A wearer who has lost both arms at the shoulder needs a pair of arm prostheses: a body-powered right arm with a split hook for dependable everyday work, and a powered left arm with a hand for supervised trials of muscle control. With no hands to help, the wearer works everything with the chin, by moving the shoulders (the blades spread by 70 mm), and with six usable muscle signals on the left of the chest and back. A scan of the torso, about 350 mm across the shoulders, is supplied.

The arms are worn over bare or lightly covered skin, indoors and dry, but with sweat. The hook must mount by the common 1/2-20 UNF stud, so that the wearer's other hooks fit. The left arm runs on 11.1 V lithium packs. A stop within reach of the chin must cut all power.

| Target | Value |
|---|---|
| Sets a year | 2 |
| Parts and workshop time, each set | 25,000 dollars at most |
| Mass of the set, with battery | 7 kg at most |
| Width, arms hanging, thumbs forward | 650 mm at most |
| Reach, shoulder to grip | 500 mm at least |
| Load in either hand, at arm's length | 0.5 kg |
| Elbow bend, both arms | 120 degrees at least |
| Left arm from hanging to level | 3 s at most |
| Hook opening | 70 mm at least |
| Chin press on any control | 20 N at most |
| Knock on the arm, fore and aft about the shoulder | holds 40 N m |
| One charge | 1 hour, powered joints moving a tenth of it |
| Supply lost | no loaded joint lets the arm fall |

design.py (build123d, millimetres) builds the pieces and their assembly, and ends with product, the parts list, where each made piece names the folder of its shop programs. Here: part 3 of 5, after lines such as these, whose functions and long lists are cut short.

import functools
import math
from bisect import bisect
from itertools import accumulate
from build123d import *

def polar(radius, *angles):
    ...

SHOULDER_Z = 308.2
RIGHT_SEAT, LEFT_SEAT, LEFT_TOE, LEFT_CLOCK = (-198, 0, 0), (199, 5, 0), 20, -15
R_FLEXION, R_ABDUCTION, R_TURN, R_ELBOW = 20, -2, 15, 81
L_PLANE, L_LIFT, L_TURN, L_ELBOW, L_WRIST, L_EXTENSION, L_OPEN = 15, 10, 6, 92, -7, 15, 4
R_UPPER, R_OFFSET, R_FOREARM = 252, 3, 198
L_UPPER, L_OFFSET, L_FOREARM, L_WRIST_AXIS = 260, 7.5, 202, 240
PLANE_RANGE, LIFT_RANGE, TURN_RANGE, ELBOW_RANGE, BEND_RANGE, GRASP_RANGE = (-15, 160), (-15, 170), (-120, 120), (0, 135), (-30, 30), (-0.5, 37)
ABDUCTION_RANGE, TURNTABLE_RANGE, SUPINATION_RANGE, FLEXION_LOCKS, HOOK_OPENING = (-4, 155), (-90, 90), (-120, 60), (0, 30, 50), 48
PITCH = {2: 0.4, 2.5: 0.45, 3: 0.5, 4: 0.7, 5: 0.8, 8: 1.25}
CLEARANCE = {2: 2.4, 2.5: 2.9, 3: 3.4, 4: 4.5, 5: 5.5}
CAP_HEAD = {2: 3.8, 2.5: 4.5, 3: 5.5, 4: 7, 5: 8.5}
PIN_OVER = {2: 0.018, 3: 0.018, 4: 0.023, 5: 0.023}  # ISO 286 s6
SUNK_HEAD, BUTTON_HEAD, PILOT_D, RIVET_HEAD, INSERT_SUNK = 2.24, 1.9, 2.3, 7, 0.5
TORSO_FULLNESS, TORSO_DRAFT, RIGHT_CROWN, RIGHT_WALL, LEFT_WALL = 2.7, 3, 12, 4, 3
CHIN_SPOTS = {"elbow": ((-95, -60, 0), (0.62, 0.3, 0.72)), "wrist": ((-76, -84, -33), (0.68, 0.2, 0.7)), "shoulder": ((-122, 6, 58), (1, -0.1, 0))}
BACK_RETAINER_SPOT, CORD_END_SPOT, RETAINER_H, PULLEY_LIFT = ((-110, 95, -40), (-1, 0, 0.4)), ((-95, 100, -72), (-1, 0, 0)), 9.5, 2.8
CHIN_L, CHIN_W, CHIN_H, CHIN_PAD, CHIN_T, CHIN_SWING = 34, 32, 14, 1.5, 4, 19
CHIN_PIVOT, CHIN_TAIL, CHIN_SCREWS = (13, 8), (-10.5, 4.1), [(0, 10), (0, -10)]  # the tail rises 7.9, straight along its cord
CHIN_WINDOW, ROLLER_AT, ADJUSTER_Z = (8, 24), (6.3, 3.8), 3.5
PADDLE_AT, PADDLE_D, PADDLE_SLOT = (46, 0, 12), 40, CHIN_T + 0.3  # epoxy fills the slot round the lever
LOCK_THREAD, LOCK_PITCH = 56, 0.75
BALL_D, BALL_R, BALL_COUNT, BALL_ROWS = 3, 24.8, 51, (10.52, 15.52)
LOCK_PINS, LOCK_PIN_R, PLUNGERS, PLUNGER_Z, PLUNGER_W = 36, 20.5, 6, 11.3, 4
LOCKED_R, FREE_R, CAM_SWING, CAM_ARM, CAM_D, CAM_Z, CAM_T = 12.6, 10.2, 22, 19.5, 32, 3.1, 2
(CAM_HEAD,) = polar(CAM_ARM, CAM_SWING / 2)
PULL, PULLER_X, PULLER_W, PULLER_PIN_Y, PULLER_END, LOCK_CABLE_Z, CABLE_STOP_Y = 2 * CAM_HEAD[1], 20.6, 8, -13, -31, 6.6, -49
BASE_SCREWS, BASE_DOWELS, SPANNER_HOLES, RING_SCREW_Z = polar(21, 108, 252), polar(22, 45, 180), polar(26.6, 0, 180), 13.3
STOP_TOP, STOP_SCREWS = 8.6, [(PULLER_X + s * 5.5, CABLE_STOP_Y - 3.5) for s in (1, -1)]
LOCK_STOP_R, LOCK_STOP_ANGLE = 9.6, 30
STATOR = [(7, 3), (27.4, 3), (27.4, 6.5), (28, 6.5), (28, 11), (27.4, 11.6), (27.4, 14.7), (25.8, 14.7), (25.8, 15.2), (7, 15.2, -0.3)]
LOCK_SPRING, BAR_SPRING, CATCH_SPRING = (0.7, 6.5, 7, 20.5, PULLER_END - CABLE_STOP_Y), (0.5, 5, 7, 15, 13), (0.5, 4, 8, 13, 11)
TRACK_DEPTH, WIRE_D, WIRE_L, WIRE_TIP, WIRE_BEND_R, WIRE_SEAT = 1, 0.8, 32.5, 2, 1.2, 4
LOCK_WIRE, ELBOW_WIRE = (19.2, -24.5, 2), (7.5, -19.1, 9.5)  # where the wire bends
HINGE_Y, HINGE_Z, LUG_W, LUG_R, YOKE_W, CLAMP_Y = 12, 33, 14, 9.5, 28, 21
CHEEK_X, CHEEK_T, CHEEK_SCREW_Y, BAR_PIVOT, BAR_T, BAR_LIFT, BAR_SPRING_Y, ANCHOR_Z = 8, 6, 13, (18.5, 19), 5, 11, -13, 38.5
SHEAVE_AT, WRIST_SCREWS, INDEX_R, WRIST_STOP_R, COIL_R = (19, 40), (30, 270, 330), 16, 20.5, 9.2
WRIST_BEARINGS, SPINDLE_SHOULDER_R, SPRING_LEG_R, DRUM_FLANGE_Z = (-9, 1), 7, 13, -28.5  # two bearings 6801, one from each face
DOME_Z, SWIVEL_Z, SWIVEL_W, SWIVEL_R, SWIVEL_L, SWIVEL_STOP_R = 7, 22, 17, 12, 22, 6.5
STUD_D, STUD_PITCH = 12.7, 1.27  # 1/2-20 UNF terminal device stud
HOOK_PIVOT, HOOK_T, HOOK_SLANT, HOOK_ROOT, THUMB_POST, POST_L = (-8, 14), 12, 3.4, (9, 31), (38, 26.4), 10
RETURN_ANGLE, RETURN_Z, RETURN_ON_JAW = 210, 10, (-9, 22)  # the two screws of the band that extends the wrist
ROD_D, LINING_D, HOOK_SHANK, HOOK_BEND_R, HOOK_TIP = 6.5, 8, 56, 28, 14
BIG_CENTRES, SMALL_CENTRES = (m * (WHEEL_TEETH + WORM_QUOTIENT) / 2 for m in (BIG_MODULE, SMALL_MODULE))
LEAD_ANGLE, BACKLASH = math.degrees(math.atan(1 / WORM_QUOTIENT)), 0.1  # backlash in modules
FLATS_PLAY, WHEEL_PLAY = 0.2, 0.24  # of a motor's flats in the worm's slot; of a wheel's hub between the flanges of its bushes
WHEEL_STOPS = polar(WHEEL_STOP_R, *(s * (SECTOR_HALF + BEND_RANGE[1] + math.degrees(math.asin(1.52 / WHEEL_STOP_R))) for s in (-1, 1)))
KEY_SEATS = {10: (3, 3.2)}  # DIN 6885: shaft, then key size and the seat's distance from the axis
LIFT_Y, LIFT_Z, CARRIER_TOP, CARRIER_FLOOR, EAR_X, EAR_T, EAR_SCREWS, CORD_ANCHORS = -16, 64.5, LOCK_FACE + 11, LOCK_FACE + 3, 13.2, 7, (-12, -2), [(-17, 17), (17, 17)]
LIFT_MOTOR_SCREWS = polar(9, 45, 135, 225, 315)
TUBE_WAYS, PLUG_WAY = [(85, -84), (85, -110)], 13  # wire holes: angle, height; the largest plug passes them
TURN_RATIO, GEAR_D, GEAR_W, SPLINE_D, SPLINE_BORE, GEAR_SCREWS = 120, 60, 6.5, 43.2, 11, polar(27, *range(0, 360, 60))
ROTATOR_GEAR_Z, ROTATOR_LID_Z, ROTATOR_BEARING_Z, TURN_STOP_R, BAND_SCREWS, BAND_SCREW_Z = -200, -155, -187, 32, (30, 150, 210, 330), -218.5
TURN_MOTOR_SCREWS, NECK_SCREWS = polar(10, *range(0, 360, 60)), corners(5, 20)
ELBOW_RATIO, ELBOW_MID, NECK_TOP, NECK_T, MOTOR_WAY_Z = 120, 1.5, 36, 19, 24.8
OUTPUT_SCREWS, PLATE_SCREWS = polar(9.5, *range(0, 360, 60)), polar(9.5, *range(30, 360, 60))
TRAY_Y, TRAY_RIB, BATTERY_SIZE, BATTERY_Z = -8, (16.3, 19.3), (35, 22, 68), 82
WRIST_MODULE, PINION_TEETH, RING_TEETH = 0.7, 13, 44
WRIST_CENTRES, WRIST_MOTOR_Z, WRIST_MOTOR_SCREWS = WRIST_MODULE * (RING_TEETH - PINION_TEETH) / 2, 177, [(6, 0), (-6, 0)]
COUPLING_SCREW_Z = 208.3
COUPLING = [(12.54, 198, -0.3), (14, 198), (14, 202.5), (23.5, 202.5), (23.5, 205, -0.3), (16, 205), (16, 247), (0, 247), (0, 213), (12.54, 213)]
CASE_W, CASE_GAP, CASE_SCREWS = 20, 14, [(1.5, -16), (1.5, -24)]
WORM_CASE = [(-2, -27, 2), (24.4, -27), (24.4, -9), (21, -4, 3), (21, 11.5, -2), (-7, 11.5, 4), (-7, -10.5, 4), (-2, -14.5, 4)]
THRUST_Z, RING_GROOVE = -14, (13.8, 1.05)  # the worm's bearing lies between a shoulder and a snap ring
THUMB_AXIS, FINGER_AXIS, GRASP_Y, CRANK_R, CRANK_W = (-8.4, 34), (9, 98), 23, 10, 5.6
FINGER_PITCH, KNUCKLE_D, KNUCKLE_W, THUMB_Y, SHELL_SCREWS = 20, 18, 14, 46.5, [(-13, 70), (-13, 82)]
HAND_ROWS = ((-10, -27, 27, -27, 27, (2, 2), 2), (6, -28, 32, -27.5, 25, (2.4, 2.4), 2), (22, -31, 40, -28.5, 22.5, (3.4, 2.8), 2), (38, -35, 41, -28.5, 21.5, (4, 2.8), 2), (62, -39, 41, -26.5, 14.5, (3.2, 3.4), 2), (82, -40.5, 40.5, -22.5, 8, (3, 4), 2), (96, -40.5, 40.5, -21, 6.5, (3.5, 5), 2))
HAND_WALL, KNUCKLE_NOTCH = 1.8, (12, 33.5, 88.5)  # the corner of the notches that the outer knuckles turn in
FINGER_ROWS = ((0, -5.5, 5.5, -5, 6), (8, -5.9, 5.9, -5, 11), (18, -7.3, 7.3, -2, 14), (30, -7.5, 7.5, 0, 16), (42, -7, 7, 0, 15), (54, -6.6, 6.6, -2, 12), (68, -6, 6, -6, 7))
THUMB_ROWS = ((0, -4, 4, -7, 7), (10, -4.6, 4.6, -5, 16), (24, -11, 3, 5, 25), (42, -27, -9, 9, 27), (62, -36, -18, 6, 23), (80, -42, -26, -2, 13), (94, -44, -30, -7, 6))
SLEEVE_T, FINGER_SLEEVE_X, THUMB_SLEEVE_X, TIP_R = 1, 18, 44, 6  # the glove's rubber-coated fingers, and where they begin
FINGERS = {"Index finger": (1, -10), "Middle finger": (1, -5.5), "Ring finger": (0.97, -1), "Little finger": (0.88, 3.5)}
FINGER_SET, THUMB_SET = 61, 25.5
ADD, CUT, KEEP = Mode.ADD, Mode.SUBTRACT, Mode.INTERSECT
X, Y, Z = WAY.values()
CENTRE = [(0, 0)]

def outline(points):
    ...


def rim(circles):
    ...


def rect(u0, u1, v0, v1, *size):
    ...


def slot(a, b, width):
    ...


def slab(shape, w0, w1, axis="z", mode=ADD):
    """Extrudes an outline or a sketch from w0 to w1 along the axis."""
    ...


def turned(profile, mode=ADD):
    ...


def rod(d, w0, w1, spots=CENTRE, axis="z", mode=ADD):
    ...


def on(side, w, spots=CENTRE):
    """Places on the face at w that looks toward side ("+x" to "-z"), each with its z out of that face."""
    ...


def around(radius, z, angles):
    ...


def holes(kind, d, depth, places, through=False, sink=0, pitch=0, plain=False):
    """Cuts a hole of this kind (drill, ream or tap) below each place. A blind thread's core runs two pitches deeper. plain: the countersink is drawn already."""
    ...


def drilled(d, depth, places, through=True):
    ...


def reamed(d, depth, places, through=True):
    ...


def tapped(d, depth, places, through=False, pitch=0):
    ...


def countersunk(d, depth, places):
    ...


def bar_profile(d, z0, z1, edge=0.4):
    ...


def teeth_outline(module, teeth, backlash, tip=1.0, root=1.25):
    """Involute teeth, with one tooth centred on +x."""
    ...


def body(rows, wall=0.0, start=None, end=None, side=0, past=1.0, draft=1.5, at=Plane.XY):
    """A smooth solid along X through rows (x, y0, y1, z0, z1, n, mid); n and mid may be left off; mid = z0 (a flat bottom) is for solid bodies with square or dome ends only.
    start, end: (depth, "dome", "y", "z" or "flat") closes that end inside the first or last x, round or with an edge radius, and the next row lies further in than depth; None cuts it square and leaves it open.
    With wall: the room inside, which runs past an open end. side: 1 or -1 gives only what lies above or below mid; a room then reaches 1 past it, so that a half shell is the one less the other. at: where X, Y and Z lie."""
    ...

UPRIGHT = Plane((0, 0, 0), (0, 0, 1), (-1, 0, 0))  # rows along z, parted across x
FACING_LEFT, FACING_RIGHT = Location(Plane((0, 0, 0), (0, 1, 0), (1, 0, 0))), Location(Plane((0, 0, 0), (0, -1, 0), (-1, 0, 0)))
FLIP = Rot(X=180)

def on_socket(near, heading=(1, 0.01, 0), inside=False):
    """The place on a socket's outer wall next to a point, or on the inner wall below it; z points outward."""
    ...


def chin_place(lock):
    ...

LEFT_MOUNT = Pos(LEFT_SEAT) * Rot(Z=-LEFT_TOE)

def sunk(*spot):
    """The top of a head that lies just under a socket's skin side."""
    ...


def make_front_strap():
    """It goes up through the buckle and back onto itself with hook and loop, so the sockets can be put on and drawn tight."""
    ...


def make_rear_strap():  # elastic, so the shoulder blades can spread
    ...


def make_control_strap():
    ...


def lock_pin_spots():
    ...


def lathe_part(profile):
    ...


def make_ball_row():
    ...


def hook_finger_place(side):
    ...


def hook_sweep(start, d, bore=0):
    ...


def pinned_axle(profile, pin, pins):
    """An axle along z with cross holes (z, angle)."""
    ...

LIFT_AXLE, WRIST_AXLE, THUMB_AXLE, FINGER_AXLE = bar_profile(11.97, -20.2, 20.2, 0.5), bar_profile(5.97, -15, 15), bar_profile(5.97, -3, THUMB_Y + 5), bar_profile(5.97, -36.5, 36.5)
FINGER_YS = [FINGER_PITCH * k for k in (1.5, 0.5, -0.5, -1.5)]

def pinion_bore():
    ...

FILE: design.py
def make_wrist_pinion():
    with BuildPart() as pinion:
        slab(teeth_outline(WRIST_MODULE, PINION_TEETH, BACKLASH * WRIST_MODULE), 181.5, 186.5)
        slab(pinion_bore(), 181, 187, mode=CUT)
    return pinion.part


def make_wrist_coupling():
    with BuildPart() as coupling:
        turned(COUPLING)
        slab([(-25, 190), (25, 190), (25, 216), (8, 216, 3.1), (6.5, 246.5, 6.5), (-6.5, 246.5, 6.5), (-8, 216, 3.1), (-25, 216)], -25, 25, "y", KEEP)
        slab(rect(-CASE_W / 2 - WHEEL_PLAY, CASE_W / 2 + WHEEL_PLAY, 216, 260, 3.1), -25, 25, "x", CUT)
        reamed(6, 32, on("+y", 16, [(0, L_WRIST_AXIS)]))
        reamed(2, 14, on("-x", -7, [(12.5, L_WRIST_AXIS), (-12.5, L_WRIST_AXIS)]))
        drilled(9, 3, on("-z", 213, [(-2.5, 0)]))
        drilled(CLEARANCE[3], 3.8, around(16, COUPLING_SCREW_Z, (90, 270)))
    return coupling.part

def make_worm_case():
    axis = [(SMALL_CENTRES, 0)]
    with BuildPart() as case:
        slab(WORM_CASE, -CASE_W / 2, CASE_W / 2, "y")
        slab(rect(-CASE_GAP / 2, CASE_GAP / 2, -11.2, 7, 2.1), -10, 7.2, "x", CUT)
        slab(rect(-CASE_GAP / 2, CASE_GAP / 2, -8.3, 7, 2.1), 7.2, 30, "x", CUT)
        slab(rect(-10, 9, -CASE_GAP / 2, CASE_GAP / 2), 0, 12, mode=CUT)
        drilled(16.05, 11, on("-z", -27, axis), False)
        holes("bore", 12.99, THRUST_Z + 21, on("-z", -16, axis))  # seat of bearing 686
        drilled(11.6, 3, on("-z", THRUST_Z + 5, axis))
        holes("groove", *RING_GROOVE, on("-z", THRUST_Z - RING_GROOVE[1], axis))
        reamed(5.5, 4.5, on("-z", 7, axis))
        reamed(8, CASE_W, on("+y", CASE_W / 2))
        reamed(3, CASE_W, on("+y", CASE_W / 2, WHEEL_STOPS))
        tapped(3, CASE_W, on("+y", CASE_W / 2, CASE_SCREWS), True)
        tapped(3, 8.6, on("-x", -2, [(0, -20)]), True)
    return case.part


BEND_CASE, GRASP_CASE = FLIP, Pos(THUMB_AXIS[0], GRASP_Y, THUMB_AXIS[1]) * FLIP


def make_hand_frame():
    spine, (x, z) = (CASE_W / 2, GRASP_Y - CASE_W / 2), FINGER_AXIS
    with BuildPart() as frame:
        slab([(-2.5, 11, 3), (10, 11, 3), (17.5, 40, 10), (17.5, 79), (14.5, 79), (14.5, 76, 4.1), (-11.5, 62, 4), (-11.5, 45, 3), (-2.5, 40, 4)], *spine, "y")
        slab(rect(-23, 23, 64, 87.5), 14.5, 17.5, "x")
        for s in (1, -1):
            slab([(17.5, 87), (17.5, z + 6.5, 6.5), (x - 6.5, z + 6.5, 6.5), (x - 6.5, 87.5, 4), (14.5, 87.5), (14.5, 87)], s * FINGER_PITCH - 2.8, s * FINGER_PITCH + 2.8, "y")
        reamed(6, 45.6, on("+y", 22.8, [FINGER_AXIS]))
        countersunk(3, 3, [BEND_CASE * p for p in on("-y", -spine[1], CASE_SCREWS)] + [GRASP_CASE * p for p in on("+y", spine[1], CASE_SCREWS)])
        tapped(3, 3, on("+x", 17.5, SHELL_SCREWS), True)
    return frame.part


def make_wrist_axle():
    return pinned_axle(WRIST_AXLE, 2, [(12.5, 180), (0, 90), (-12.5, 180)])


def make_thumb_axle():
    return pinned_axle(THUMB_AXLE, 2, [(0, 90), (GRASP_Y, 90 + GRASP_CLOCK), (THUMB_Y, 90)])


def make_finger_axle():
    return pinned_axle(FINGER_AXLE, 2, [(0, 90), *((y, 180) for y in FINGER_YS)])


def make_crank():
    with BuildPart() as crank:
        slab(rim([(0, 0, 5.5), (CRANK_R, 0, 3.3)]), -CRANK_W / 2, CRANK_W / 2)
        slab(rect(4.2, 15, -6, 6), -1.1, 1.1, mode=CUT)
        reamed(6, CRANK_W, on("+z", CRANK_W / 2))
        reamed(3, CRANK_W, on("+z", CRANK_W / 2, [(CRANK_R, 0)]))
        reamed(2, 11.8, on("+y", 5.9))
    return crank.part


ON_Y = Rot(X=-90)  # lays a piece's z along y
CRANK_TURN = GRASP_RANGE[1] / 2 - L_OPEN  # both cranks lie across the hand when it is half open
GRASP_CLOCK = GRASP_RANGE[1] / 2 - BEND_RANGE[1]  # the grasp wheel meets its stop pin when the hand is open
THUMB_SHAFT = Pos(THUMB_AXIS[0], 0, THUMB_AXIS[1]) * Rot(Y=CRANK_TURN) * ON_Y
FINGER_SHAFT = Pos(FINGER_AXIS[0], 0, FINGER_AXIS[1]) * Rot(Y=180 - CRANK_TURN) * ON_Y
LINK_ENDS = [(shaft * Pos(X=CRANK_R)).position for shaft in (THUMB_SHAFT, FINGER_SHAFT)]
LINK_L = (LINK_ENDS[1] - LINK_ENDS[0]).length


def make_grasp_link():
    with BuildPart() as link:
        slab(slot((0, 0), (LINK_L, 0), 6.4), 0, 2)
        drilled(3.1, 2, on("+z", 2, [(0, 0), (LINK_L, 0)]))
    return link.part


def digit(rows, hub_d, hub_w, pin_angle):
    """A finger or thumb along x from its hub on the y axis, bowed toward +z."""
    with BuildPart() as bone:
        add(body([(*row, 2.3) for row in rows], end=(TIP_R, "dome"), draft=0))
        revolve(outline([(0, -hub_w / 2), (hub_d / 2, -hub_w / 2, 1.5), (hub_d / 2, hub_w / 2, 1.5), (0, hub_w / 2)]), Axis.Y)
        reamed(6, hub_w, on("+y", hub_w / 2))
        reamed(2, hub_d + 2, [Rot(Y=pin_angle) * Pos(Z=hub_d / 2 + 1)])
    return bone.part


def finger_rows(scale, lean):
    tip = FINGER_ROWS[-1][0]
    return [(x * scale, y0 * scale - lean * x / tip, y1 * scale - lean * x / tip, z0 * scale, z1 * scale) for x, y0, y1, z0, z1 in FINGER_ROWS]


def finger(scale, lean):
    return digit(finger_rows(scale, lean), KNUCKLE_D, KNUCKLE_W, GRASP_RANGE[1] / 2 - FINGER_SET)


def make_index_finger():
    return finger(*FINGERS["Index finger"])


def make_middle_finger():
    return finger(*FINGERS["Middle finger"])


def make_ring_finger():
    return finger(*FINGERS["Ring finger"])


def make_little_finger():
    return finger(*FINGERS["Little finger"])


def make_thumb():
    return digit(THUMB_ROWS, 20, 10, 90 + THUMB_SET + GRASP_RANGE[1] / 2)


def glove_shell(side, screw, seat, head):
    """The palm (1) or the back (-1) of the gloved hand, as a stiff shell with a post down to the frame."""
    far = -40 * side
    with BuildPart() as room:
        add(body(HAND_ROWS, HAND_WALL, side=side, draft=0, at=UPRIGHT))
        rod(9.5, *sorted((seat, far)), [screw], "x", CUT)
    with BuildPart() as shell:
        add(body(HAND_ROWS, side=side, draft=0, at=UPRIGHT))
        add(room.part, mode=CUT)
        if side > 0:
            rod(9.5, -2, seat, [screw], "x")
            rod(8, 30, 50, [THUMB_AXIS], "y", CUT)
            slab(rect(THUMB_AXIS[0], 0, THUMB_AXIS[1] - 4, THUMB_AXIS[1] + 4), 30, 50, "y", CUT)
            slab(rect(-20, 0, 86, 100), -50, 50, "y", CUT)
        else:
            x, y, z = KNUCKLE_NOTCH
            for s in (1, -1):
                slab(rect(s * y, s * 50, z, 100, 2.5), x, far, "x", CUT)
        rod(KNUCKLE_D + 1, -38, 38, [FINGER_AXIS], "y", CUT)
        rod(CLEARANCE[3], -40, 40, [screw], "x", CUT)
        rod(6.4, *sorted((head, far)), [screw], "x", CUT)
    return shell.part


def make_glove_back():
    return glove_shell(-1, SHELL_SCREWS[1], 17.5, 19.5)


def make_glove_palm():
    return glove_shell(1, SHELL_SCREWS[0], 14.5, 11.5)


# ======== Bought parts, to their catalogue sizes


def hexagon(flats):
    return polar(flats / math.sqrt(3), *range(0, 360, 60))


def make_screw(kind, d, length):
    r = d / 2
    head = {"Cap": [(r, 0), (CAP_HEAD.get(d, d) / 2, 0), (CAP_HEAD.get(d, d) / 2, d, -0.1 * d), (0, d)],
            "Button": [(r, 0), (BUTTON_HEAD * r, 0), (BUTTON_HEAD * r, 0.08 * d), (0.72 * d, 0.55 * d, 0.45 * d), (0, 0.55 * d)],
            "Countersunk": [(r, r - SUNK_HEAD * r), (SUNK_HEAD * r, 0), (0, 0)],
            "Tapping": [(r, 0), (2.75, 0), (2.75, 2.4, 1.1), (0, 2.4)],
            "Set": [(r, 0), (0, 0)]}[kind]
    with BuildPart() as screw:
        turned([(0, -length), (r, -length, -d * (0.4 if kind == "Tapping" else 0.12)), *head])
        slab(hexagon(d * {"Cap": 0.8, "Set": 0.5}.get(kind, 0.63)), head[-1][1] - 0.4 * d, head[-1][1], mode=CUT)
    return screw.part


def make_dowel(d, length):
    return lathe_part(bar_profile(d, 0, length, 0.1 * d))


def make_sleeve(bore, outside, length):
    return lathe_part(rect(bore / 2, outside / 2, 0, length))


def make_flanged_bush(bore, outside, length, flange, t):
    return lathe_part([(bore / 2, t - length), (outside / 2, t - length, -0.3), (outside / 2, 0), (flange / 2, 0), (flange / 2, t), (bore / 2, t)])


def make_bearing_ring(bore, outside, width, outer):
    middle = (bore + 0.32 * (outside - bore)) / 2
    return lathe_part([(middle + 0.2, 0), (outside / 2, 0, -0.3), (outside / 2, width, -0.3), (middle + 0.2, width)] if outer else rect(bore / 2, middle, 0, width))


def make_nut(d, flats, height, collar=0):
    with BuildPart() as nut:
        slab(hexagon(flats), 0, height)
        if collar:
            rod(flats - 1, height, height + collar)
        rod(d, 0, height + collar, mode=CUT)
    return nut.part


def make_rivet(grip):
    r = RIVET_HEAD / 2
    return lathe_part([(0, 2.4), (r, 2.4, 2.3), (r, 0), (2, 0), (2, r - 2 - grip), (r, -grip), (0, -grip)])


def make_key(size, length):
    with BuildPart() as key:
        with BuildSketch():
            SlotOverall(length, size)
        extrude(amount=size)
        chamfer(key.edges().filter_by(Axis.Z, reverse=True), 0.2)
    return key.part


def make_slim_ring(bore, outside, width, outer, ball=4):
    pitch_r = (bore + outside) / 4
    with BuildPart() as ring:
        turned(rect(*((pitch_r + 0.3 * ball, outside / 2) if outer else (bore / 2, pitch_r - 0.3 * ball)), 0, width, -0.04 * width))
        with Locations((0, 0, width / 2)):
            Torus(pitch_r, 0.52 * ball, mode=CUT)
    return ring.part


def make_caged_balls(bore, outside, width, count, ball=4):
    pitch_r = (bore + outside) / 4
    with BuildPart() as balls:
        turned(rect(pitch_r - 0.175 * ball, pitch_r + 0.175 * ball, width / 2 - 0.2 * ball, width / 2 + 0.6 * ball))
        with Locations((0, 0, width / 2)), PolarLocations(pitch_r, count):
            Sphere(ball / 2)
    return balls.part


def make_snap_ring(bore, outside):
    with BuildPart() as ring:
        turned(rect(bore / 2, outside / 2, 0, 1))
        slab(rect(-outside, 0, -min(4, outside / 7), min(4, outside / 7)), 0, 1, mode=CUT)
    return ring.part


def make_motor(d, length, shaft, boss=(), screws=(), thread=0, gearhead=0, rear=False):
    """A motor's case below z = 0, with a centring boss or a recess in its face."""
    seam = [(d / 2, -gearhead - 0.5), (d / 2 - 0.4, -gearhead), (d / 2, 0.5 - gearhead)] if gearhead else []
    with BuildPart() as motor:
        turned([(0, -length), (d / 2, -length, -0.5), *seam, (d / 2, 0, -0.3), (boss[0] / 2, 0), (boss[0] / 2, boss[1]), (shaft / 2 + 0.02, boss[1]), (shaft / 2 + 0.02, -8), (0, -8)])
        if screws:
            rod(thread, *((-length, 6 - length) if rear else (-5, 0)), screws, mode=CUT)
    return motor.part


def make_motor_output(d, length, flats=0, flat_from=0, sides=(1, -1)):
    with BuildPart() as shaft:
        turned(bar_profile(d, -7.95, length, 0.2))
        for s in sides if flats else ():
            slab(rect(-d, d, s * flats / 2, s * d), flat_from, length, mode=CUT)
    return shaft.part


def make_circular_spline():
    with BuildPart() as ring:
        turned(rect(SPLINE_D / 2 + 0.04, GEAR_D / 2, 0, GEAR_W, -0.4))
        rod(3.5, 0, GEAR_W, GEAR_SCREWS + [(v, u) for u, v in GEAR_SCREWS], mode=CUT)
    return ring.part


def make_flexspline(depth, boss, screws):
    r = SPLINE_D / 2 - 0.15
    with BuildPart() as cup:
        turned([(SPLINE_BORE / 2, -depth), (13.6, -depth), (13.6, 0.3 - depth), (r - 0.25, 0.3 - depth, 2.5), (r - 0.25, -0.5), (r, 0), (r, GEAR_W), (r - 0.8, GEAR_W), (r - 0.8, 0.85 - depth, 2), (13.6, 0.85 - depth), (13.6, boss - depth), (SPLINE_BORE / 2, boss - depth)])
        rod(3.5, -depth, boss - depth, screws, mode=CUT)
    return cup.part


def make_wave_generator(bore):
    with BuildPart() as plug:
        turned([(bore / 2, 0), (20.5, 0), (20.5, 6.2), (18.9, 6.2), (18.9, 4.5), (16.5, 4.5), (16.5, 6.2), (9.4, 6.2), (9.4, 11.1), (bore / 2, 11.1)])
        rod(3, 0, 10, [(0, 8.8)], "x", CUT)
    return plug.part


def make_elbow_stator():
    with BuildPart() as stator:
        turned([(12.75, 0), (14, 0), (14, -3.6, -1), (18.5, -3.6, -1), (18.5, 0), (20, 0), (20, 8), (18.5, 8), (18.5, 12.8), (14, 12.8), (14, 8), (12.75, 8)])
        with Locations((0, 0, 4)), PolarLocations(12.75, 12):
            Box(2.4, 1.2, 8, mode=CUT)
    return stator.part


def make_elbow_rotor():
    with BuildPart() as rotor:
        turned(rect(8.5, 12.35, -2, 10))
        with Locations((0, 0, 4)), PolarLocations(12.35, 14):
            Box(4, 0.5, 12, mode=CUT)
    return rotor.part


def make_clutch_core():
    with BuildPart() as core:
        turned([(6, 24.5), (10, 24.5), (10, 31.8), (4, 31.8), (4, 27), (6, 27)])
        slab(rect(3.53, 5, -2.5, 2.5), 27.1, 31.8)
    return core.part


def make_assist_drum():
    return lathe_part([(2.25, 0), (7, 0), (7, 8), (19, 8, 1), (19, 15, 3), (13, 15), (12, 14), (2.25, 14)])


def make_assist_anchor():
    with BuildPart() as anchor:
        slab(rim([(0, 0, 17), (12, 25, -6), (0, ANCHOR_Z - 2, 6), (-12, 25, -6)]), 4.9, 7.9)
        slab(rect(-6, 6, 21, ANCHOR_Z + 4, 3), 4.9, 11.5)
        rod(8, 0, 5, [(0, ANCHOR_Z)])
        rod(14.1, 0, 12, mode=CUT)
        rod(CLEARANCE[3], 0, 12, [(0, ANCHOR_Z)], mode=CUT)
    return anchor.part


def make_pronation_spring():
    with BuildPart() as spring:
        turned(rect(COIL_R - 0.5, COIL_R + 0.5, -28.2, -16.7))
        slab(rect(COIL_R, SPRING_LEG_R + 0.6, -0.6, 0.6), -17.7, -16.7)
        rod(1, -17, -12.5, [(SPRING_LEG_R, 0)])
        rod(1, -32, -27, [(-COIL_R, 0)])
    return spring.part


def make_hook_band():
    with BuildPart() as bands:
        slab(rect(-HOOK_T / 2 - 2.5, HOOK_T / 2 + 2.5, -17.5, 17.5, 3), 28.5, 41.5)
        slab(rect(-HOOK_T / 2, HOOK_T / 2, -15, 15), 28.5, 41.5, mode=CUT)
    return bands.part


def make_module(size, height, edge=2):
    """A potted module that stands on z = 0, with an M3 thread under it."""
    with BuildPart() as module:
        slab(rect(-size[0] / 2, size[0] / 2, -size[1] / 2, size[1] / 2, edge), 0, height)
        fillet(module.edges().group_by(Axis.Z)[-1], 1)
        rod(3, 0, 4.2, mode=CUT)
    return module.part


def make_cut_off():
    with BuildPart() as box:
        add(make_module((28, 30), 13))
        turned([(0, 13), (7, 13), (7, 15, 1.5), (0, 15)])
    return box.part


def make_lead_junction():
    with BuildPart() as junction:
        add(make_module((54, 22), 13))
        for k in range(5):
            slab(rect(10 * k - 24, 10 * k - 16, -17, 17, 1), 5, 16)
    return junction.part


def make_grommet():
    r = PLUG_WAY / 2
    return lathe_part([(2, -4), (r - 0.4, -4), (r + 0.5, -2.4), (r + 0.5, -2.1), (r, -2.1), (r, 0), (r + 1.5, 0), (r + 1.5, 1.2, 0.7), (2, 1.2, 0.5)])


def make_battery():
    with BuildPart() as pack:
        Box(*BATTERY_SIZE)
        fillet(pack.edges().filter_by(Axis.Z), 3)
        slab([(-5.1, -8.6), (5.1, -8.6, 2), (5.1, -3.4, 2), (-5.1, -3.4)], 0, BATTERY_SIZE[2] / 2 + 8)  # XT30 socket, under the hatch
    return pack.part


def make_hand_plug():
    with BuildPart() as plug:
        slab(rect(-4.5, -0.5, -3.8, 3.8), 0, 4.5)
        slab(rect(-4, -1, -3.3, 3.3), 4.5, 6)
    return plug.part


def make_glove_cuff():
    ends = (Plane.XY.offset(L_FOREARM + 0.5), 23), (Plane.XY.offset(L_FOREARM + 4), 23), (Plane(Pos(Z=L_WRIST_AXIS) * Rot(Y=L_EXTENSION) * Pos(Z=HAND_ROWS[0][0] - 0.1)), 25.7)
    with BuildPart() as cuff:
        for cloth, mode in ((1.3, ADD), (0, CUT)):
            add(Solid.make_loft([Wire.make_circle(r + cloth, plane) for plane, r in ends], ruled=True), mode=mode)
    return cuff.part


def make_glove_finger(rows, start):
    t = SLEEVE_T
    outside = [(x + t * (x == rows[-1][0]), y0 - t, y1 + t, z0 - t, z1 + t, 2.3) for x, y0, y1, z0, z1 in rows]
    with BuildPart() as sleeve:
        add(body(outside, end=(TIP_R + t, "dome"), draft=0))
        slab(rect(-60, 60, -60, 60), start, 120, "x", KEEP)
        add(body([(*row, 2.3) for row in rows], end=(TIP_R, "dome"), draft=0), mode=CUT)
    return sleeve.part


# ======== Parts list: material and finish of what is made

ALU, STRONG, SHEET, STAINLESS, BLADE, TOUGH = "aluminium 6061-T6", "aluminium 7075-T6", "aluminium 5052-H32", "stainless steel 303", "stainless steel 420", "alloy steel 42CrMo4"
TAN, FLESH, BLACK, BRIGHT, STEEL, BLACKENED, GLOVE = "#d0925c paint", "#cf9f80 plastic", "#1b1b1d paint", "aluminium", "stainless steel", "blackened steel", "#5d5e54 plastic"
MADE = {
    "Right socket": ("PA12", TAN), "Left socket": ("PETG", "clear"), "Buckle": ("stainless steel 304", STEEL), "Strap tab": ("leather", "#e2d8c4 plastic"), "Backing ring": (SHEET, BRIGHT),
    "Shoulder bracket": (SHEET, BRIGHT), "Shoulder block": ("PA12", "black plastic"), "Strut pad": ("PA12", "black plastic"),
    "Chin case": (ALU, BRIGHT), "Chin lever": (ALU, BRIGHT), "Chin roller": ("phosphor bronze", "bronze"), "Chin paddle": ("PA12", FLESH), "Cable retainer": (ALU, BRIGHT),
    "Lock base": (ALU, BRIGHT), "Lock stator": (STRONG, BRIGHT), "Lock rotor": (STRONG, "black anodised aluminium"), "Lock ring": (STRONG, BRIGHT), "Gold lock ring": (STRONG, "brass"),
    "Lock plunger": ("wear steel 450 HB", BLACKENED), "Cam ring": (BLADE, STEEL), "Lock puller": (STAINLESS, STEEL), "Cable stop": (ALU, BRIGHT), "Lock spring": ("spring steel", "steel"), "Alternator wire": ("spring steel", "steel"),
    "Abduction lug": (STRONG, "black anodised aluminium"), "Friction bush": ("phosphor bronze", "bronze"), "Abduction axle": (TOUGH, BLACKENED), "Yoke": (STRONG, BRIGHT), "Humeral plate": (ALU, BRIGHT),
    "Right upper arm": ("PA12", "#cc8c62 paint"), "Turntable": (ALU, TAN), "Cork ring": ("cork", "cork"), "Elbow head": (ALU, BRIGHT), "Cable post": (TOUGH, BLACKENED), "Elbow cheek": (ALU, BRIGHT),
    "Lock sector": (BLADE, STEEL), "Lock bar": (BLADE, STEEL), "Bar spring": ("spring steel", "steel"), "Elbow axle": (TOUGH, BLACKENED), "Right elbow cap": ("PA12", FLESH),
    "Saddle strap": (BLADE, STEEL), "Right forearm": ("PA12", "#c08250 paint"), "Lift tab": ("leather", "#8a4420 plastic"),
    "Wrist body": (ALU, BRIGHT), "Wrist dome": (STRONG, "chrome"), "Wrist drum": (ALU, BRIGHT), "Wrist swivel": (STRONG, BRIGHT), "Wrist catch": (STRONG, BRIGHT), "Catch spring": ("spring steel", "steel"),
    "Fixed jaw": (STRONG, BRIGHT), "Moving jaw": (STRONG, BRIGHT), "Hook finger": ("stainless steel 304", STEEL),
    "Wheel carrier": (STRONG, "black anodised aluminium"), "Pivot ear": (STRONG, BRIGHT), "Lift axle": (TOUGH, BLACKENED), "Shoulder wheel": ("phosphor bronze", "bronze"), "Shoulder worm": (TOUGH, "steel"),
    "Worm housing": (STRONG, BRIGHT), "Worm cover": ("stainless steel 304", STEEL), "Arm cap": (ALU, BRIGHT), "Arm tube": (ALU, BLACK), "Tube pad": ("PA12", "black plastic"), "Jumper board": ("FR4", "green"),
    "Rotator sleeve": (ALU, BRIGHT), "Rotator lid": (ALU, BRIGHT), "Rotator band": (ALU, BRIGHT), "Rotator plate": (ALU, BRIGHT),
    "Elbow housing": (ALU, BRIGHT), "Output hub": (STRONG, BRIGHT), "Clamp washer": ("stainless steel 304", STEEL), "Motor housing": (STRONG, BRIGHT), "Motor shaft": (STAINLESS, STEEL), "Rotor sleeve": ("phosphor bronze", "bronze"),
    "Left elbow cap": ("PA12", "#6b5b50 plastic"), "Forearm plate": (SHEET, BRIGHT), "Battery tray": ("PA12", "black plastic"), "Main board": ("FR4", "green"), "Wrist board": ("FR4", "green"),
    "Forearm cover": ("PA12", "#b47c5e paint"), "Battery hatch": ("PA12", "#4a372d plastic"),
    "Wrist housing": (ALU, BRIGHT), "Wrist spindle": (STRONG, BRIGHT), "Wrist ring gear": ("phosphor bronze", "bronze"), "Wrist pinion": (STAINLESS, STEEL), "Wrist coupling": (STRONG, BRIGHT),
    "Worm case": (ALU, BRIGHT), "Hand worm": (TOUGH, "steel"), "Hand wheel": ("phosphor bronze", "bronze"), "Hand frame": (STRONG, "black anodised aluminium"),
    "Wrist axle": (TOUGH, BLACKENED), "Thumb axle": (TOUGH, BLACKENED), "Finger axle": (TOUGH, BLACKENED), "Crank": (STRONG, "black anodised aluminium"), "Grasp link": ("stainless steel 304", STEEL),
    "Index finger": ("PA12", "#39445a plastic"), "Middle finger": ("PA12", "#c4c0b8 plastic"), "Ring finger": ("PA12", "#39445a plastic"), "Little finger": ("PA12", "#39445a plastic"), "Thumb": ("PA12", "#3a4048 plastic"),
    "Glove back": ("PA12", GLOVE), "Glove palm": ("PA12", GLOVE),
}
SAME_SHAPE = {"Gold lock ring": "Lock ring"}


def thread(male, d, pitch, start, end):
    return {"male": male, "d": d, "pitch": pitch, "from": list(start), "to": list(end)}


def tappings(d, spots, z0, z1):
    return [thread(False, d, PITCH[d], (*p, z0), (*p, z1)) for p in spots]


MATING_THREADS = {
    "Lock stator": [thread(True, LOCK_THREAD, LOCK_PITCH, (0, 0, 10), (0, 0, 7))], "Lock ring": [thread(False, LOCK_THREAD, LOCK_PITCH, (0, 0, 7), (0, 0, 11.6))],
    "Fixed jaw": [thread(True, STUD_D, STUD_PITCH, (0, 0, -10), (0, 0, -3))], "Wrist swivel": [thread(False, STUD_D, STUD_PITCH, (0, 0, SWIVEL_L), (0, 0, SWIVEL_L - 12))],
}

# ======== Parts list: what is bought

BOUGHT, SHAPES = {}, {}


def buy(name, sold_as, shape, *sizes, **sheet):
    BOUGHT[name], SHAPES[name] = {"bought": sold_as, **sheet}, functools.partial(shape, *sizes)
    return name


def metal(grams, finish="steel", **more):
    return {"material": "steel", "finish": finish, "grams": grams, **more}


def dowel(name, d, length):
    """Pins that carry load are hardened, and oversize so that every one is tight in its H7 hole; the short ones only guide."""
    if length < 8:
        return buy(name, f"ISO2338 {d}x{length}", make_dowel, d, length)
    return buy(name, f"hardened dowel pin {d} s6 x {length}, oversize", make_dowel, d + PIN_OVER[d], length, **metal(round(d * d * length / 162, 2)))


def potted(grams, colour):
    return {"material": "ABS", "finish": f"{colour} plastic", "grams": grams, "threads": tappings(3, CENTRE, 0, 4.2)}


LIFT_MOTOR = "planetary gear motor 30 mm, brushed, 12 V, 40 W, 140 rpm, 1.6 N m"
TURN_MOTOR = "brushed DC motor 32 x 42, 12 V, 25 W, 0.045 N m"
ELBOW_MOTOR = "frameless brushless motor 40 x 8, wound for 12 V, 0.1 N m at 2.9 A, with Hall sensors"
WRIST_MOTOR = "planetary gear motor 16 mm, brushed, 6 V, 3 W, 44 rpm, 0.37 N m"
HAND_MOTOR = "planetary gear motor 16 mm, brushed, 12 V, 8 W, 320 rpm, 0.15 N m"
TURN_GEAR = "strain wave reducer, long cup set 17 of an elbow drive, 120 to 1"
ELBOW_GEAR = "strain wave reducer, cup component set 17, 120 to 1, 24 N m"
CLUTCH, SLIP_RING = "reverse-locking roller clutch 24 x 7, 0.5 N m", "capsule slip ring 12.5 mm, 6 ways, 2 A"
ASSIST, INDEX = "forearm lift assist, clock spring in a 38 mm drum", "index plunger M8x1 for cable release, pin 4, travel 4"
HUB_THREAD = [thread(False, 3, PITCH[3], (2.5, 0, 8.8), (9.4, 0, 8.8))]
buy("Shoulder motor", LIFT_MOTOR, make_motor, 30, 92, 6, (11, 2), LIFT_MOTOR_SCREWS, 2.5, 34, **metal(300, threads=tappings(2.5, LIFT_MOTOR_SCREWS, 0, -5)))
buy("Shoulder motor shaft", LIFT_MOTOR, make_motor_output, 6, 11.5, 4, 4.7, **metal(5))
buy("Rotator motor", TURN_MOTOR, make_motor, 32, 42, 5, (14, -0.5), TURN_MOTOR_SCREWS, 3, 0, True, **metal(170, threads=tappings(3, TURN_MOTOR_SCREWS, -42, -36)))
buy("Rotator motor shaft", TURN_MOTOR, make_motor_output, 5, 11.5, 4, 6, (1,), **metal(4))
buy("Wrist motor", WRIST_MOTOR, make_motor, 16, 42, 3, (6, 2), WRIST_MOTOR_SCREWS, 2, 19, **metal(42, threads=tappings(2, WRIST_MOTOR_SCREWS, 0, -5)))
buy("Wrist motor shaft", WRIST_MOTOR, make_motor_output, 3, 9.5, 2, 4.5, (1,), **metal(1))
buy("Hand motor", HAND_MOTOR, make_motor, 16, 36, 3, (9.5, -0.4), (), 0, 12, **metal(38))
buy("Hand motor shaft", HAND_MOTOR, make_motor_output, 3, 4.3, 2, 0, **metal(0.6))
buy("Elbow stator", ELBOW_MOTOR, make_elbow_stator, **metal(61, "copper"))
buy("Elbow rotor", ELBOW_MOTOR, make_elbow_rotor, **metal(22.4, "nickel"))
buy("Rotator ring gear", TURN_GEAR, make_circular_spline, **metal(62))
buy("Rotator flexspline", TURN_GEAR, make_flexspline, ROTATOR_LID_Z - ROTATOR_GEAR_Z, 2.5, TURN_MOTOR_SCREWS, **metal(40))
buy("Rotator wave generator", TURN_GEAR, make_wave_generator, 5, **metal(45, threads=HUB_THREAD))
buy("Elbow circular spline", ELBOW_GEAR, make_circular_spline, **metal(75))
buy("Elbow flexspline", ELBOW_GEAR, make_flexspline, 21.4, 3.6, OUTPUT_SCREWS, **metal(30))
buy("Elbow wave generator", ELBOW_GEAR, make_wave_generator, 8, **metal(45, threads=HUB_THREAD))
buy("Clutch ring", CLUTCH, lathe_part, rect(10.05, 12, 25, 32, -0.3), **metal(7))
buy("Clutch core", CLUTCH, make_clutch_core, **metal(12))
buy("Slip ring stem", SLIP_RING, lathe_part, [(1.8, 177), (2.48, 177), (2.48, 200), (0, 200), (0, 190), (1.8, 190)], **metal(1.5))
buy("Slip ring capsule", SLIP_RING, lathe_part, [(2.5, 188), (6.25, 188, -0.3), (6.25, 205, -0.3), (0, 205), (0, 200.05), (2.5, 200.05)], material="ABS", finish="black plastic", grams=4)
buy("Assist drum", ASSIST, make_assist_drum, **metal(28, STEEL))
buy("Assist anchor", ASSIST, make_assist_anchor, material="aluminium", finish=BRIGHT, grams=12)
buy("Wrist lock body", INDEX, lathe_part, [(1.05, -15), (4.6, -15), (4.6, -9), (4, -9), (4, 5.5), (2.02, 5.5), (2.02, -7), (1.7, -7), (1.7, -14), (1.05, -14)], **metal(6, threads=[thread(True, 8, 1, (0, 0, -9), (0, 0, 5.5))]))
buy("Wrist lock pin", INDEX, lathe_part, [(0, -17), (2.5, -17), (2.5, -15), (1, -15), (1, -3), (2, -3), (2, 9.5, -0.4), (0, 9.5)], **metal(1.8))
buy("Wrist lock spring", INDEX, lathe_part, rect(1.2, 1.6, -14, -3), material="spring steel", finish="steel", grams=0.1)
buy("Pronation spring", "torsion spring, stainless wire 1, 19.4 outside, 9.75 coils, axial legs, one cranked outward", make_pronation_spring, material="spring steel", finish="steel", grams=3.6)
buy("Ball row", "51 loose bearing balls 3 mm, stainless", make_ball_row, **metal(5.6))
buy("Hook band", "rubber band for split hooks, 13 wide, stretched from a bore of 12", make_hook_band, material="rubber", finish="#c9bb82 rubber", grams=3.5, flexible=True)
buy("Hook lining", "nitrile rubber sleeve 8 x 6.5", hook_sweep, 38, LINING_D, ROD_D, material="rubber NBR", finish="black rubber", grams=1.5)
buy("Hook screw", "pivot screw for split hooks, 5 x 6 shoulder, short M4 thread", lathe_part, [(0, -5.5), (2, -5.5, -0.4), (2, 0), (2.48, 0), (2.48, 6.1), (4.5, 6.1), (4.5, 10, -0.5), (1.7, 10), (1.7, 8), (0, 8)], **metal(3, threads=[thread(True, 4, PITCH[4], (0, 0, 0), (0, 0, -5.5))]))
buy("Thumb post", "aluminium round spacer M3 x 10, plain, outside 6", make_sleeve, 3.2, 6, POST_L, material="aluminium", finish=BRIGHT, grams=0.5)
buy("Travel pulley", "cable sheave 14 x 4 on its own hub, bore 3.2", lathe_part, [(1.6, 0), (7, 0), (7, 0.8), (5.5, 2), (7, 3.2), (7, 4), (1.6, 4)], material="brass", finish="brass", grams=4)
buy("Cable adjuster", "cable adjusting screw M4 for 3.5 housing, with a locking patch", lathe_part, [(0.9, -4.5, 0.4), (2, -4.5, -0.3), (2, 2), (2.75, 2), (2.75, 9, -0.3), (1.85, 9), (1.85, 4), (0.9, 4)], material="brass", finish="nickel", grams=1.4, threads=[thread(True, 4, PITCH[4], (0, 0, 2), (0, 0, -4.5))])
buy("Disc spring", "disc spring DIN 2093 B, 16 x 8.2 x 0.6, 410 N", lathe_part, [(8, 0), (8, 0.6), (4.1, 1.05), (4.1, 0.45)], material="spring steel", finish="blackened steel", grams=0.7, flexible=True)
buy("Turntable washer", "large washer ISO7093 M8", make_sleeve, 8.4, 24, 2, **metal(6))
buy("Washer M3", "large washer ISO7093 M3", make_sleeve, 3.2, 9, 0.8, **metal(0.3, STEEL))
buy("Shim ring", "shim ring DIN988 10 x 16 x 0.5", make_sleeve, 10.1, 16, 0.5, **metal(0.5))
buy("Turntable bush", "plain sleeve bush 16 x 18 x 6, plastic", make_sleeve, 16, 18, 6, material="PA6", finish="dark grey plastic", grams=0.5)
buy("Grommet", "slit rubber grommet with a conical lip, hole 13, bore 4, wall 2", make_grommet, material="rubber", finish="black rubber", grams=0.9, flexible=True)
buy("Release washer", "large washer 2.2 x 16 x 1, stainless", make_sleeve, 2.2, 16, 1, **metal(1.5, STEEL))
buy("Turntable stud", "ROD M8x30", lathe_part, bar_profile(8, -30, 0, 0.8))
buy("Friction nut", "ISO7040 M8", make_nut, 8, 13, 6.8, 2.4)
buy("Nut M3", "ISO4032 M3", make_nut, 3, 5.5, 2.4)
buy("Socket nut", "ISO4035 M8x1", make_nut, 8, 13, 4)
buy("Charge socket", "JACK 5.5x2.1", lathe_part, [(0, -13), (3.25, -13), (3.25, -8), (4, -8), (4, 0), (5, 0), (5, 2), (2.8, 2), (2.8, -7), (1, -7), (1, 0), (0, 0)])
buy("Hand plug", "keyed plug and socket, 4 ways, 1.25 pitch, 2 A", make_hand_plug, material="PA6", finish="white plastic", grams=0.3)
for strap, weave, shape in (("Front strap", "polyester", make_front_strap), ("Rear strap", "elastic", make_rear_strap), ("Control strap", "polyester", make_control_strap)):
    buy(strap, f"{weave} webbing 25 mm, hot-cut for the {strap.lower()}", shape, material="fabric", finish="#e2dee2 plastic", grams=4)
buy("Glove cuff", "knitted glove cuff", make_glove_cuff, material="fabric", finish=GLOVE, grams=5)
for name, rows, start in (*((name, finger_rows(*sizes), FINGER_SLEEVE_X) for name, sizes in FINGERS.items()), ("Thumb", THUMB_ROWS, THUMB_SLEEVE_X)):
    buy(f"{name} sleeve", f"nitrile rubber cot for the {name.lower()}, 1 thick", make_glove_finger, rows, start, material="rubber NBR", finish=MADE[name][1].replace("plastic", "rubber"), grams=3)
buy("Battery", "lithium polymer battery pack 11.1 V 1300 mAh, with balancing protection board and its thermistor, 10 A fuse, charging lead and XT30 socket", make_battery, material="lithium polymer", finish="blue plastic", grams=112)
buy("Snap electrode", "adhesive snap electrode 17 mm", lathe_part, [(0, -3.6), (8.5, -3.6), (8.5, -2.6), (4, -2.6), (4, -2), (1.9, -2), (1.9, 0, 0.8), (0, 0)], material="foam", finish="white plastic", grams=0.6)
buy("Dome electrode", "stainless dome electrode 13 mm, M3", lathe_part, [(1.5, 0), (3, 0), (6.5, 0.8), (6.5, 5.5, 4.5), (0, 5.5), (0, 4.2), (1.5, 4.2)], **metal(4, STEEL, threads=tappings(3, CENTRE, 0, 4.2)))
buy("Force pad", "force sensing pad 20 mm on a flat seat", lathe_part, [(1.5, 0), (3, 0), (10, 2), (10, 5.2, 1), (0, 5.2), (0, 4.2), (1.5, 4.2)], **potted(2, "black"))
buy("Shoulder rocker", "sealed two-way rocker switch 24 mm, coded 4k7 and 22k", lathe_part, [(1.5, 0), (3, 0), (12, 3), (12, 9, 2), (0, 7), (0, 4.2), (1.5, 4.2)], **potted(5, "black"))
buy("Signal amplifier", "myoelectric amplifier 5 V with 60 Hz high-pass filter", make_module, (28, 8), 6, **potted(3, "white"))
buy("Cut-off switch", "latching push switch in a box, 12 V 10 A", make_cut_off, **potted(14, "#a8a49c"))
buy("Lead junction", "keyed plug block for eleven sensor leads", make_lead_junction, **potted(20, "black"))
BEARINGS = {"685": (5, 11, 5), "686": (6, 13, 5), "6001": (12, 28, 8), "6801": (12, 21, 5), "6805": (25, 37, 7)}
for number, sizes in BEARINGS.items():
    for race in ("outer", "inner"):
        buy(f"Bearing {number} {race} ring", f"BEARING {number}", make_bearing_ring, *sizes, race == "outer")
for number, sizes, load, balls, grams in (("50x66", (50, 66, 8), 5, 26, (29, 25, 8)), ("25x41", (25, 41, 8), 2.9, 15, (17.4, 13.6, 4.5))):
    sold_as = "thin section bearing {} x {} x {}, four-point, {} kN".format(*sizes, load)
    buy(f"Bearing {number} outer ring", sold_as, make_slim_ring, *sizes, True, **metal(grams[0]))
    buy(f"Bearing {number} inner ring", sold_as, make_slim_ring, *sizes, False, **metal(grams[1]))
    buy(f"Bearing {number} balls", sold_as, make_caged_balls, *sizes, balls, **metal(grams[2], "brass"))
BUSHES = {4: (5.5, 4, 9.5, 0.75), 6: (8, 4, 12, 1), 8: (10, 4, 15, 1), 10: (12, 7, 18, 1), 12: (14, 4, 20, 1)}  # bore: outside, length, flange, its thickness
STANDARDS = {"Cap": "ISO4762 M", "Button": "ISO7380 M", "Countersunk": "ISO10642 M", "Set": "ISO4026 M", "Tapping": "TAPPING "}

# ======== Assembly: each copy's place, link, joins and step

PLACES, LINKS, JOINS = {}, {"sockets": []}, []
MOTION = {key: [] for key in ("joints", "stops", "loops", "couples", "springs", "bends", "drives", "tools")}
HERE, WITH_LAST = Location(), "with the last"


def xyz(place, *local):
    return list((place * Pos(*local) if local else place).position)


def heading(place, way):
    return [round(c, 10) for c in (place * Pos(way)).position - place.position]


class Bench:
    """A group of parts that is built aside. Places are given in its frame, and parts belong to its link."""

    def __init__(self, name, frame, link):
        self.name, self.frame, self.link, self.steps = name, frame, link, []

    def on(self, frame, link):
        self.frame, self.link = frame, link

    def step(self, copies, way, travel, **how):
        self.steps.append({"put": copies, **({"from": way, "travel": travel} if self.steps and not {"in_place", "along", "path"} & set(how) else {}), **how})

    def put(self, piece, places=HERE, way=None, link=None, travel=60, join=(), **how):
        """Adds copies that come in against way, or against their own z. Gives the first one's name."""
        names, last = [], None
        for place in places if isinstance(places, list) else [places]:
            PLACES.setdefault(piece, []).append(self.frame * place)
            names.append(f"{piece}-{len(PLACES[piece])}")
            LINKS.setdefault(link or self.link, []).append(names[-1])
            JOINS.extend([[names[-1], *join]] if join else [])
            comes = last if way is WITH_LAST else heading(self.frame * place, Z) if way is None else heading(self.frame, way)
            if comes == last:
                self.steps[-1]["put"].append(names[-1])
            else:
                self.step(names[-1:], comes, travel, **how)
            last = comes
        return names[0]

    def add(self, other, way, travel=90, **how):
        self.steps.append({"group": other.name, "steps": other.steps})
        self.step(["@" + other.name], heading(self.frame, way), travel, **how)

    def screws(self, kind, d, length, places, **how):
        """Machine screws go in with medium thread locker."""
        size = f"{STANDARDS[kind]}{d}x{length}"
        return self.put(buy(f"{kind} screw {size.split()[1]}", size, make_screw, kind, d, length, finish=STEEL), places, travel=length + 4, **how)

    def dowels(self, d, length, places, host, sunk=0.0, **how):
        """Dowels pressed into the host until they lie sunk below the places."""
        places = [p * Pos(Z=-length - sunk) for p in (places if isinstance(places, list) else [places])]
        return self.put(dowel(f"Dowel {d}x{length}", d, length), places, travel=length + sunk + 6, join=(host, "press"), **how)

    def bushes(self, bore, places, host, length=None, lined=False, **how):
        outside, usual, flange, t = BUSHES[bore]
        length = length or usual
        kind, sheet = ("steel-backed PTFE", metal(round(bore * length / 18, 2))) if lined else ("plastic", {"material": "PA6", "finish": "dark grey plastic", "grams": round(bore * length / 80, 2)})
        piece = buy(f"Flanged bush {bore}x{length}", f"flanged plain bush {bore} x {outside} x {length}, flange {flange}, {kind}", make_flanged_bush, bore, outside, length, flange, t, **sheet)
        return self.put(piece, places, travel=length, join=(host, "press"), **how)

    def bearing(self, number, place, inner_link, way=None, outer_link=None):
        outer = self.put(f"Bearing {number} outer ring", place, way, outer_link)
        if f"Bearing {number} balls" in BOUGHT:
            self.put(f"Bearing {number} balls", place, WITH_LAST, outer_link)
        return outer, self.put(f"Bearing {number} inner ring", place, WITH_LAST, inner_link)

    def key(self, shaft, length, place):
        size, seat = KEY_SEATS[shaft]
        return self.put(buy(f"Key {size}x{length}", f"parallel key DIN6885 A {size} x {size} x {length}, steel C45", make_key, size, length, **metal(round(size * size * length / 135, 1))), place * Pos(X=seat) * Rot(Y=90), Vector(heading(place, Z)), travel=25)

    def spacers(self, d, length, places, **how):
        return self.put(buy(f"Spacer M{d}x{length}", f"round spacer M{d} x {length}, nylon", make_sleeve, d + 0.2, d + (4 if d > 5 else 2.5), length, material="PA6", finish="white plastic", grams=round(d * length / 100, 2)), places, **how)

    def anchors(self, length, places):
        """M3 screws on short spacers, for the eyes of elastic cords."""
        self.spacers(3, 3, places)
        self.screws("Button", 3, length, [p * Pos(Z=3) for p in places])

    def inserts(self, d, places, host):
        return self.put(buy(f"Insert M{d}", f"INSERT M{d}x5", lathe_part, rect(d / 2, d / 2 + 0.5, -5, 0)), places, travel=10, join=(host, "press"))  # melted in with a hot iron

    def retaining_ring(self, size, inner, outer, place, **how):
        return self.put(buy(f"Retaining ring {size}", f"plain snap ring {size} x 1", make_snap_ring, inner, outer, material="spring steel", finish="steel", grams=round(size / (20 if size > 20 else 40), 1), flexible=True), place, **how)


def joint(name, base, moves, place, axis, span=None, kind="hinge", stops=(), **more):
    MOTION["joints"].append({"name": name, "type": kind, "on": base, "moves": moves, "at": xyz(place), "axis": heading(place, axis), **({"range": list(span)} if span else {}), **more})
    MOTION["stops"] += [{"joint": name, "at": at, "between": list(pair)} for at, pair in zip(span or (), stops) if pair]


def from_pose(span, pose):
    return [end - pose for end in span]


def couple(follows, drive, ratio, *between, **more):
    MOTION["couples"].append({"follows": follows, "drive": drive, "ratio": ratio, **({"between": list(between)} if between else {}), **more})


def spring(copy, start, end):
    MOTION["springs"].append({"copy": copy, "from": [start[0], xyz(start[1])], "to": [end[0], xyz(end[1])]})


def drive(name, by, rated, peak, speed, **more):
    MOTION["drives"].append({"joint": name, "by": list(by), "rated": rated, "peak": peak, "speed": speed, **more})


def pressed(*pairs):
    JOINS.extend([a, b, "press"] for a, b in pairs)


CHEST = Pos(Z=SHOULDER_Z)

R_LOCK = CHEST * Pos(RIGHT_SEAT) * FACING_RIGHT
R_ROTOR = R_LOCK * Rot(Z=R_FLEXION)
R_HINGE = R_ROTOR * Pos(0, HINGE_Y, HINGE_Z) * FACING_RIGHT.inverse() * Rot(Y=R_ABDUCTION)
R_ARM = R_HINGE * Pos(-R_OFFSET, 0, -R_UPPER)
R_JOINT = R_ARM * Rot(Z=R_TURN)
R_FORE = R_JOINT * Rot(X=-R_ELBOW) * FLIP
R_WRIST = R_FORE * Pos(Z=R_FOREARM)
R_DOME = R_WRIST * Pos(Z=DOME_Z)
R_SWIVEL = R_DOME * Pos(Z=SWIVEL_Z)
R_HOOK = R_SWIVEL * Pos(Z=SWIVEL_L)
L_LOCK = CHEST * LEFT_MOUNT * FACING_LEFT * Rot(Z=LEFT_CLOCK)
L_CARRIER = CHEST * LEFT_MOUNT * FACING_LEFT * Rot(Z=-L_PLANE)
L_PIVOT = L_CARRIER * Pos(0, LIFT_Y, LIFT_Z) * FACING_LEFT.inverse() * Rot(Z=180)
L_STAGE = L_PIVOT * Rot(Y=L_LIFT)
L_ARM = L_STAGE * Pos(X=L_OFFSET)
L_BAND = L_ARM * Rot(Z=L_TURN)
L_JOINT = L_BAND * Pos(Z=-L_UPPER) * Rot(Z=180)
L_GEAR = L_JOINT * FACING_LEFT * Pos(Z=-ELBOW_MID)
L_FORE = L_JOINT * Rot(X=-L_ELBOW) * FLIP
L_CUFF = L_FORE * Rot(Z=-L_WRIST)
L_HAND = L_CUFF * Pos(Z=L_WRIST_AXIS) * Rot(Y=L_EXTENSION)


def locking_shoulder(side, seat, rotor_place, ring, **swing):
    cam_link, pull_link, rotor_link = f"{side} cam", f"{side} puller", f"{side} rotor"
    lock = Bench(f"{side} locking shoulder", seat, "sockets")
    stator = lock.put("Lock stator")
    if "span" in swing:
        swing["stops"] = [("Lock rotor-2", lock.dowels(3, 10, Pos(*polar(LOCK_STOP_R, LOCK_STOP_ANGLE)[0], 17.2), stator))] * 2
    turns = {f"{side} plunger {k + 1}": Rot(Z=360 * k / PLUNGERS) for k in range(PLUNGERS)}
    plungers, drawn_in = {}, {}
    for link, turn in turns.items():
        pinned = Bench(link, seat * turn, link)
        plungers[link] = pinned.put("Lock plunger", Pos(Z=PLUNGER_Z))
        follower = pinned.dowels(2, 12, Pos(LOCKED_R, 0, PLUNGER_Z + PLUNGER_W), plungers[link])
        lock.add(pinned, Z, 20)
        drawn_in |= dict.fromkeys((plungers[link], follower), heading(seat * turn, X * (FREE_R - LOCKED_R - 0.1)))
    lock.put("Ball row", Pos(Z=BALL_ROWS[0]))
    cage = Bench(f"{side} lock rotor", rotor_place, rotor_link)
    rotor = cage.put("Lock rotor")
    cage.put(dowel("Lock pin", 2, 10), on("+z", 9.5, lock_pin_spots()), travel=15, join=(rotor, "press"))
    lock.add(cage, Z, 30, aside=drawn_in)
    lock.put("Ball row", Pos(Z=BALL_ROWS[1]))
    lock.put(ring)
    lock.screws("Set", 3, 3, around(STATOR[1][0] + 3, RING_SCREW_Z, [90]))
    slant = (Vector(polar(FREE_R, CAM_SWING)[0]) - X * LOCKED_R).normalized()
    for link, turn in turns.items():
        joint(f"{link} slide", "sockets", link, seat * turn * Pos(LOCKED_R, 0, PLUNGER_Z + 2), -X, kind="slide")
        MOTION["loops"].append({"between": [cam_link, link], "type": "slot", "at": xyz(seat * turn, LOCKED_R, 0, CAM_Z + 1), "axis": heading(seat, Z), "along": heading(seat * turn, slant)})
    lock.put("Cam ring", Pos(Z=CAM_Z), -Z, cam_link)
    puller = lock.put("Lock puller", way=-Z, link=pull_link)
    floor = Bench(f"{side} lock base", seat, "sockets")
    base = floor.put("Lock base")
    guide = floor.dowels(2, 5, on("+z", 5, [(PULLER_X, PULLER_PIN_Y), *BASE_DOWELS]), base)
    wire = floor.put("Alternator wire", Pos(LOCK_WIRE), join=(base, "glue"), path=[heading(seat, Y * (WIRE_SEAT + 0.5)), heading(seat, Z * 10)])
    MOTION["bends"].append([wire, puller])
    floor.put("Cable stop")
    floor.screws("Cap", 2.5, 8, on("+z", STOP_TOP, STOP_SCREWS))
    lock.add(floor, -Z, 30)
    lock.screws("Countersunk", 3, 8, on("-z", 0, BASE_SCREWS))
    coil_end = Pos(PULLER_X, CABLE_STOP_Y, LOCK_CABLE_Z) * ON_Y
    spring(lock.put("Lock spring", coil_end, Z), ("sockets", seat * coil_end), (pull_link, seat * coil_end * Pos(Z=LOCK_SPRING[-1])))
    joint(f"{side} release", "sockets", pull_link, seat * Pos(PULLER_X, 0, CAM_Z + 1), -Y, (0, PULL), "slide", [(puller, guide)] * 2)
    joint(f"{side} cam turn", "sockets", cam_link, seat * Pos(Z=CAM_Z + 1), -Z)
    MOTION["loops"].append({"between": [pull_link, cam_link], "type": "slot", "at": xyz(seat, *CAM_HEAD, CAM_Z + 1), "axis": heading(seat, Z), "along": heading(seat, X)})
    tip = (PLACES["Lock plunger"][-1] * Pos(X=LOCK_PIN_R)).position
    caught = min(range(len(PLACES["Lock pin"])), key=lambda k: (PLACES["Lock pin"][k].position - tip).length)
    joint(f"{side} shoulder swing", "sockets", rotor_link, seat * Pos(Z=13), Z if side == "right" else -Z, holds_by=[plungers[link], f"Lock pin-{caught + 1}"], **swing)
    return lock


def right_socket(main):
    main.put("Right socket")
    for lock in CHIN_SPOTS:
        place, link = CHEST * chin_place(lock), f"{lock} chin lever"
        control = Bench(f"{lock} chin control", place, "sockets")
        case = control.put("Chin case")
        lever = control.put("Chin lever", way=-Z, link=link)
        control.dowels(3, 30, on("+y", CHIN_W / 2, [CHIN_PIVOT]), case, 1)
        control.put("Chin roller", on("+x", CHIN_TAIL[0], [ROLLER_AT]), Z)
        control.dowels(2, 16, on("-x", -CHIN_L / 2, [ROLLER_AT]), case)
        control.put("Cable adjuster", on("+y", CHIN_W / 2, [(CHIN_TAIL[0], ADJUSTER_Z)]), travel=10)
        control.put("Chin paddle", Pos(PADDLE_AT), link=link, join=(lever, "glue"))
        main.on(place, "sockets")
        main.add(control, Z, 40)
        main.screws("Button", 3, 10, on("-z", -RIGHT_WALL, CHIN_SCREWS))
        joint(f"{lock} nudge", "sockets", link, place * Pos(CHIN_PIVOT[0], 0, CHIN_PIVOT[1]), Y, (0, CHIN_SWING), stops=[(lever, "Right socket-1"), (lever, case)], holds_by="hand")  # the chin presses it and its lock's spring draws it back
    main.on(CHEST, "sockets")
    for spot in (BACK_RETAINER_SPOT, CORD_END_SPOT):
        main.put("Cable retainer", on_socket(*spot))
        main.screws("Countersunk", 4, 10, sunk(*spot))


def split_hook():
    hook = Bench("split hook", R_HOOK, "right hook")
    jaws = hook.put("Fixed jaw"), hook.put("Moving jaw", way=X + Y * 0.3, link="hook thumb")
    pivot = on("+x", -0.05, [HOOK_PIVOT])[0]
    hook.put("Hook screw", pivot)
    spring(hook.put("Hook band"), ("right hook", R_HOOK * Pos(0, -15, 35)), ("hook thumb", R_HOOK * Pos(0, 15, 35)))
    for side, jaw, link in zip((-1, 1), jaws, ("right hook", "hook thumb")):
        lined = Bench(f"{link} finger", R_HOOK * hook_finger_place(side), link)
        bare = lined.put("Hook finger", join=(jaw, "glue"))
        lined.put("Hook lining", join=(bare, "glue"), along=bare)
        hook.add(lined, Vector(heading(hook_finger_place(side), Z)), 20)
    (post,) = on("+x", HOOK_T / 2, [THUMB_POST])  # it takes the cable past the flexion axis, so that a pull flexes the unlocked wrist
    hook.put("Thumb post", post, link="hook thumb")
    hook.put("Washer M3", post * Pos(Z=POST_L), link="hook thumb")
    hook.screws("Button", 3, 16, post * Pos(Z=POST_L + 0.8), link="hook thumb")
    hook.anchors(8, on("-x", -HOOK_T / 2, [RETURN_ON_JAW]))
    joint("hook opening", "right hook", "hook thumb", R_HOOK * pivot, -Z, (0, HOOK_OPENING), stops=[("Hook lining-1", "Hook lining-2"), ("Moving jaw-1", "Fixed jaw-1")])
    MOTION["tools"].append({"on": "Hook finger-1", "at": xyz(R_HOOK, 10, 0, 105), "payload_kg": 0.5})
    return hook
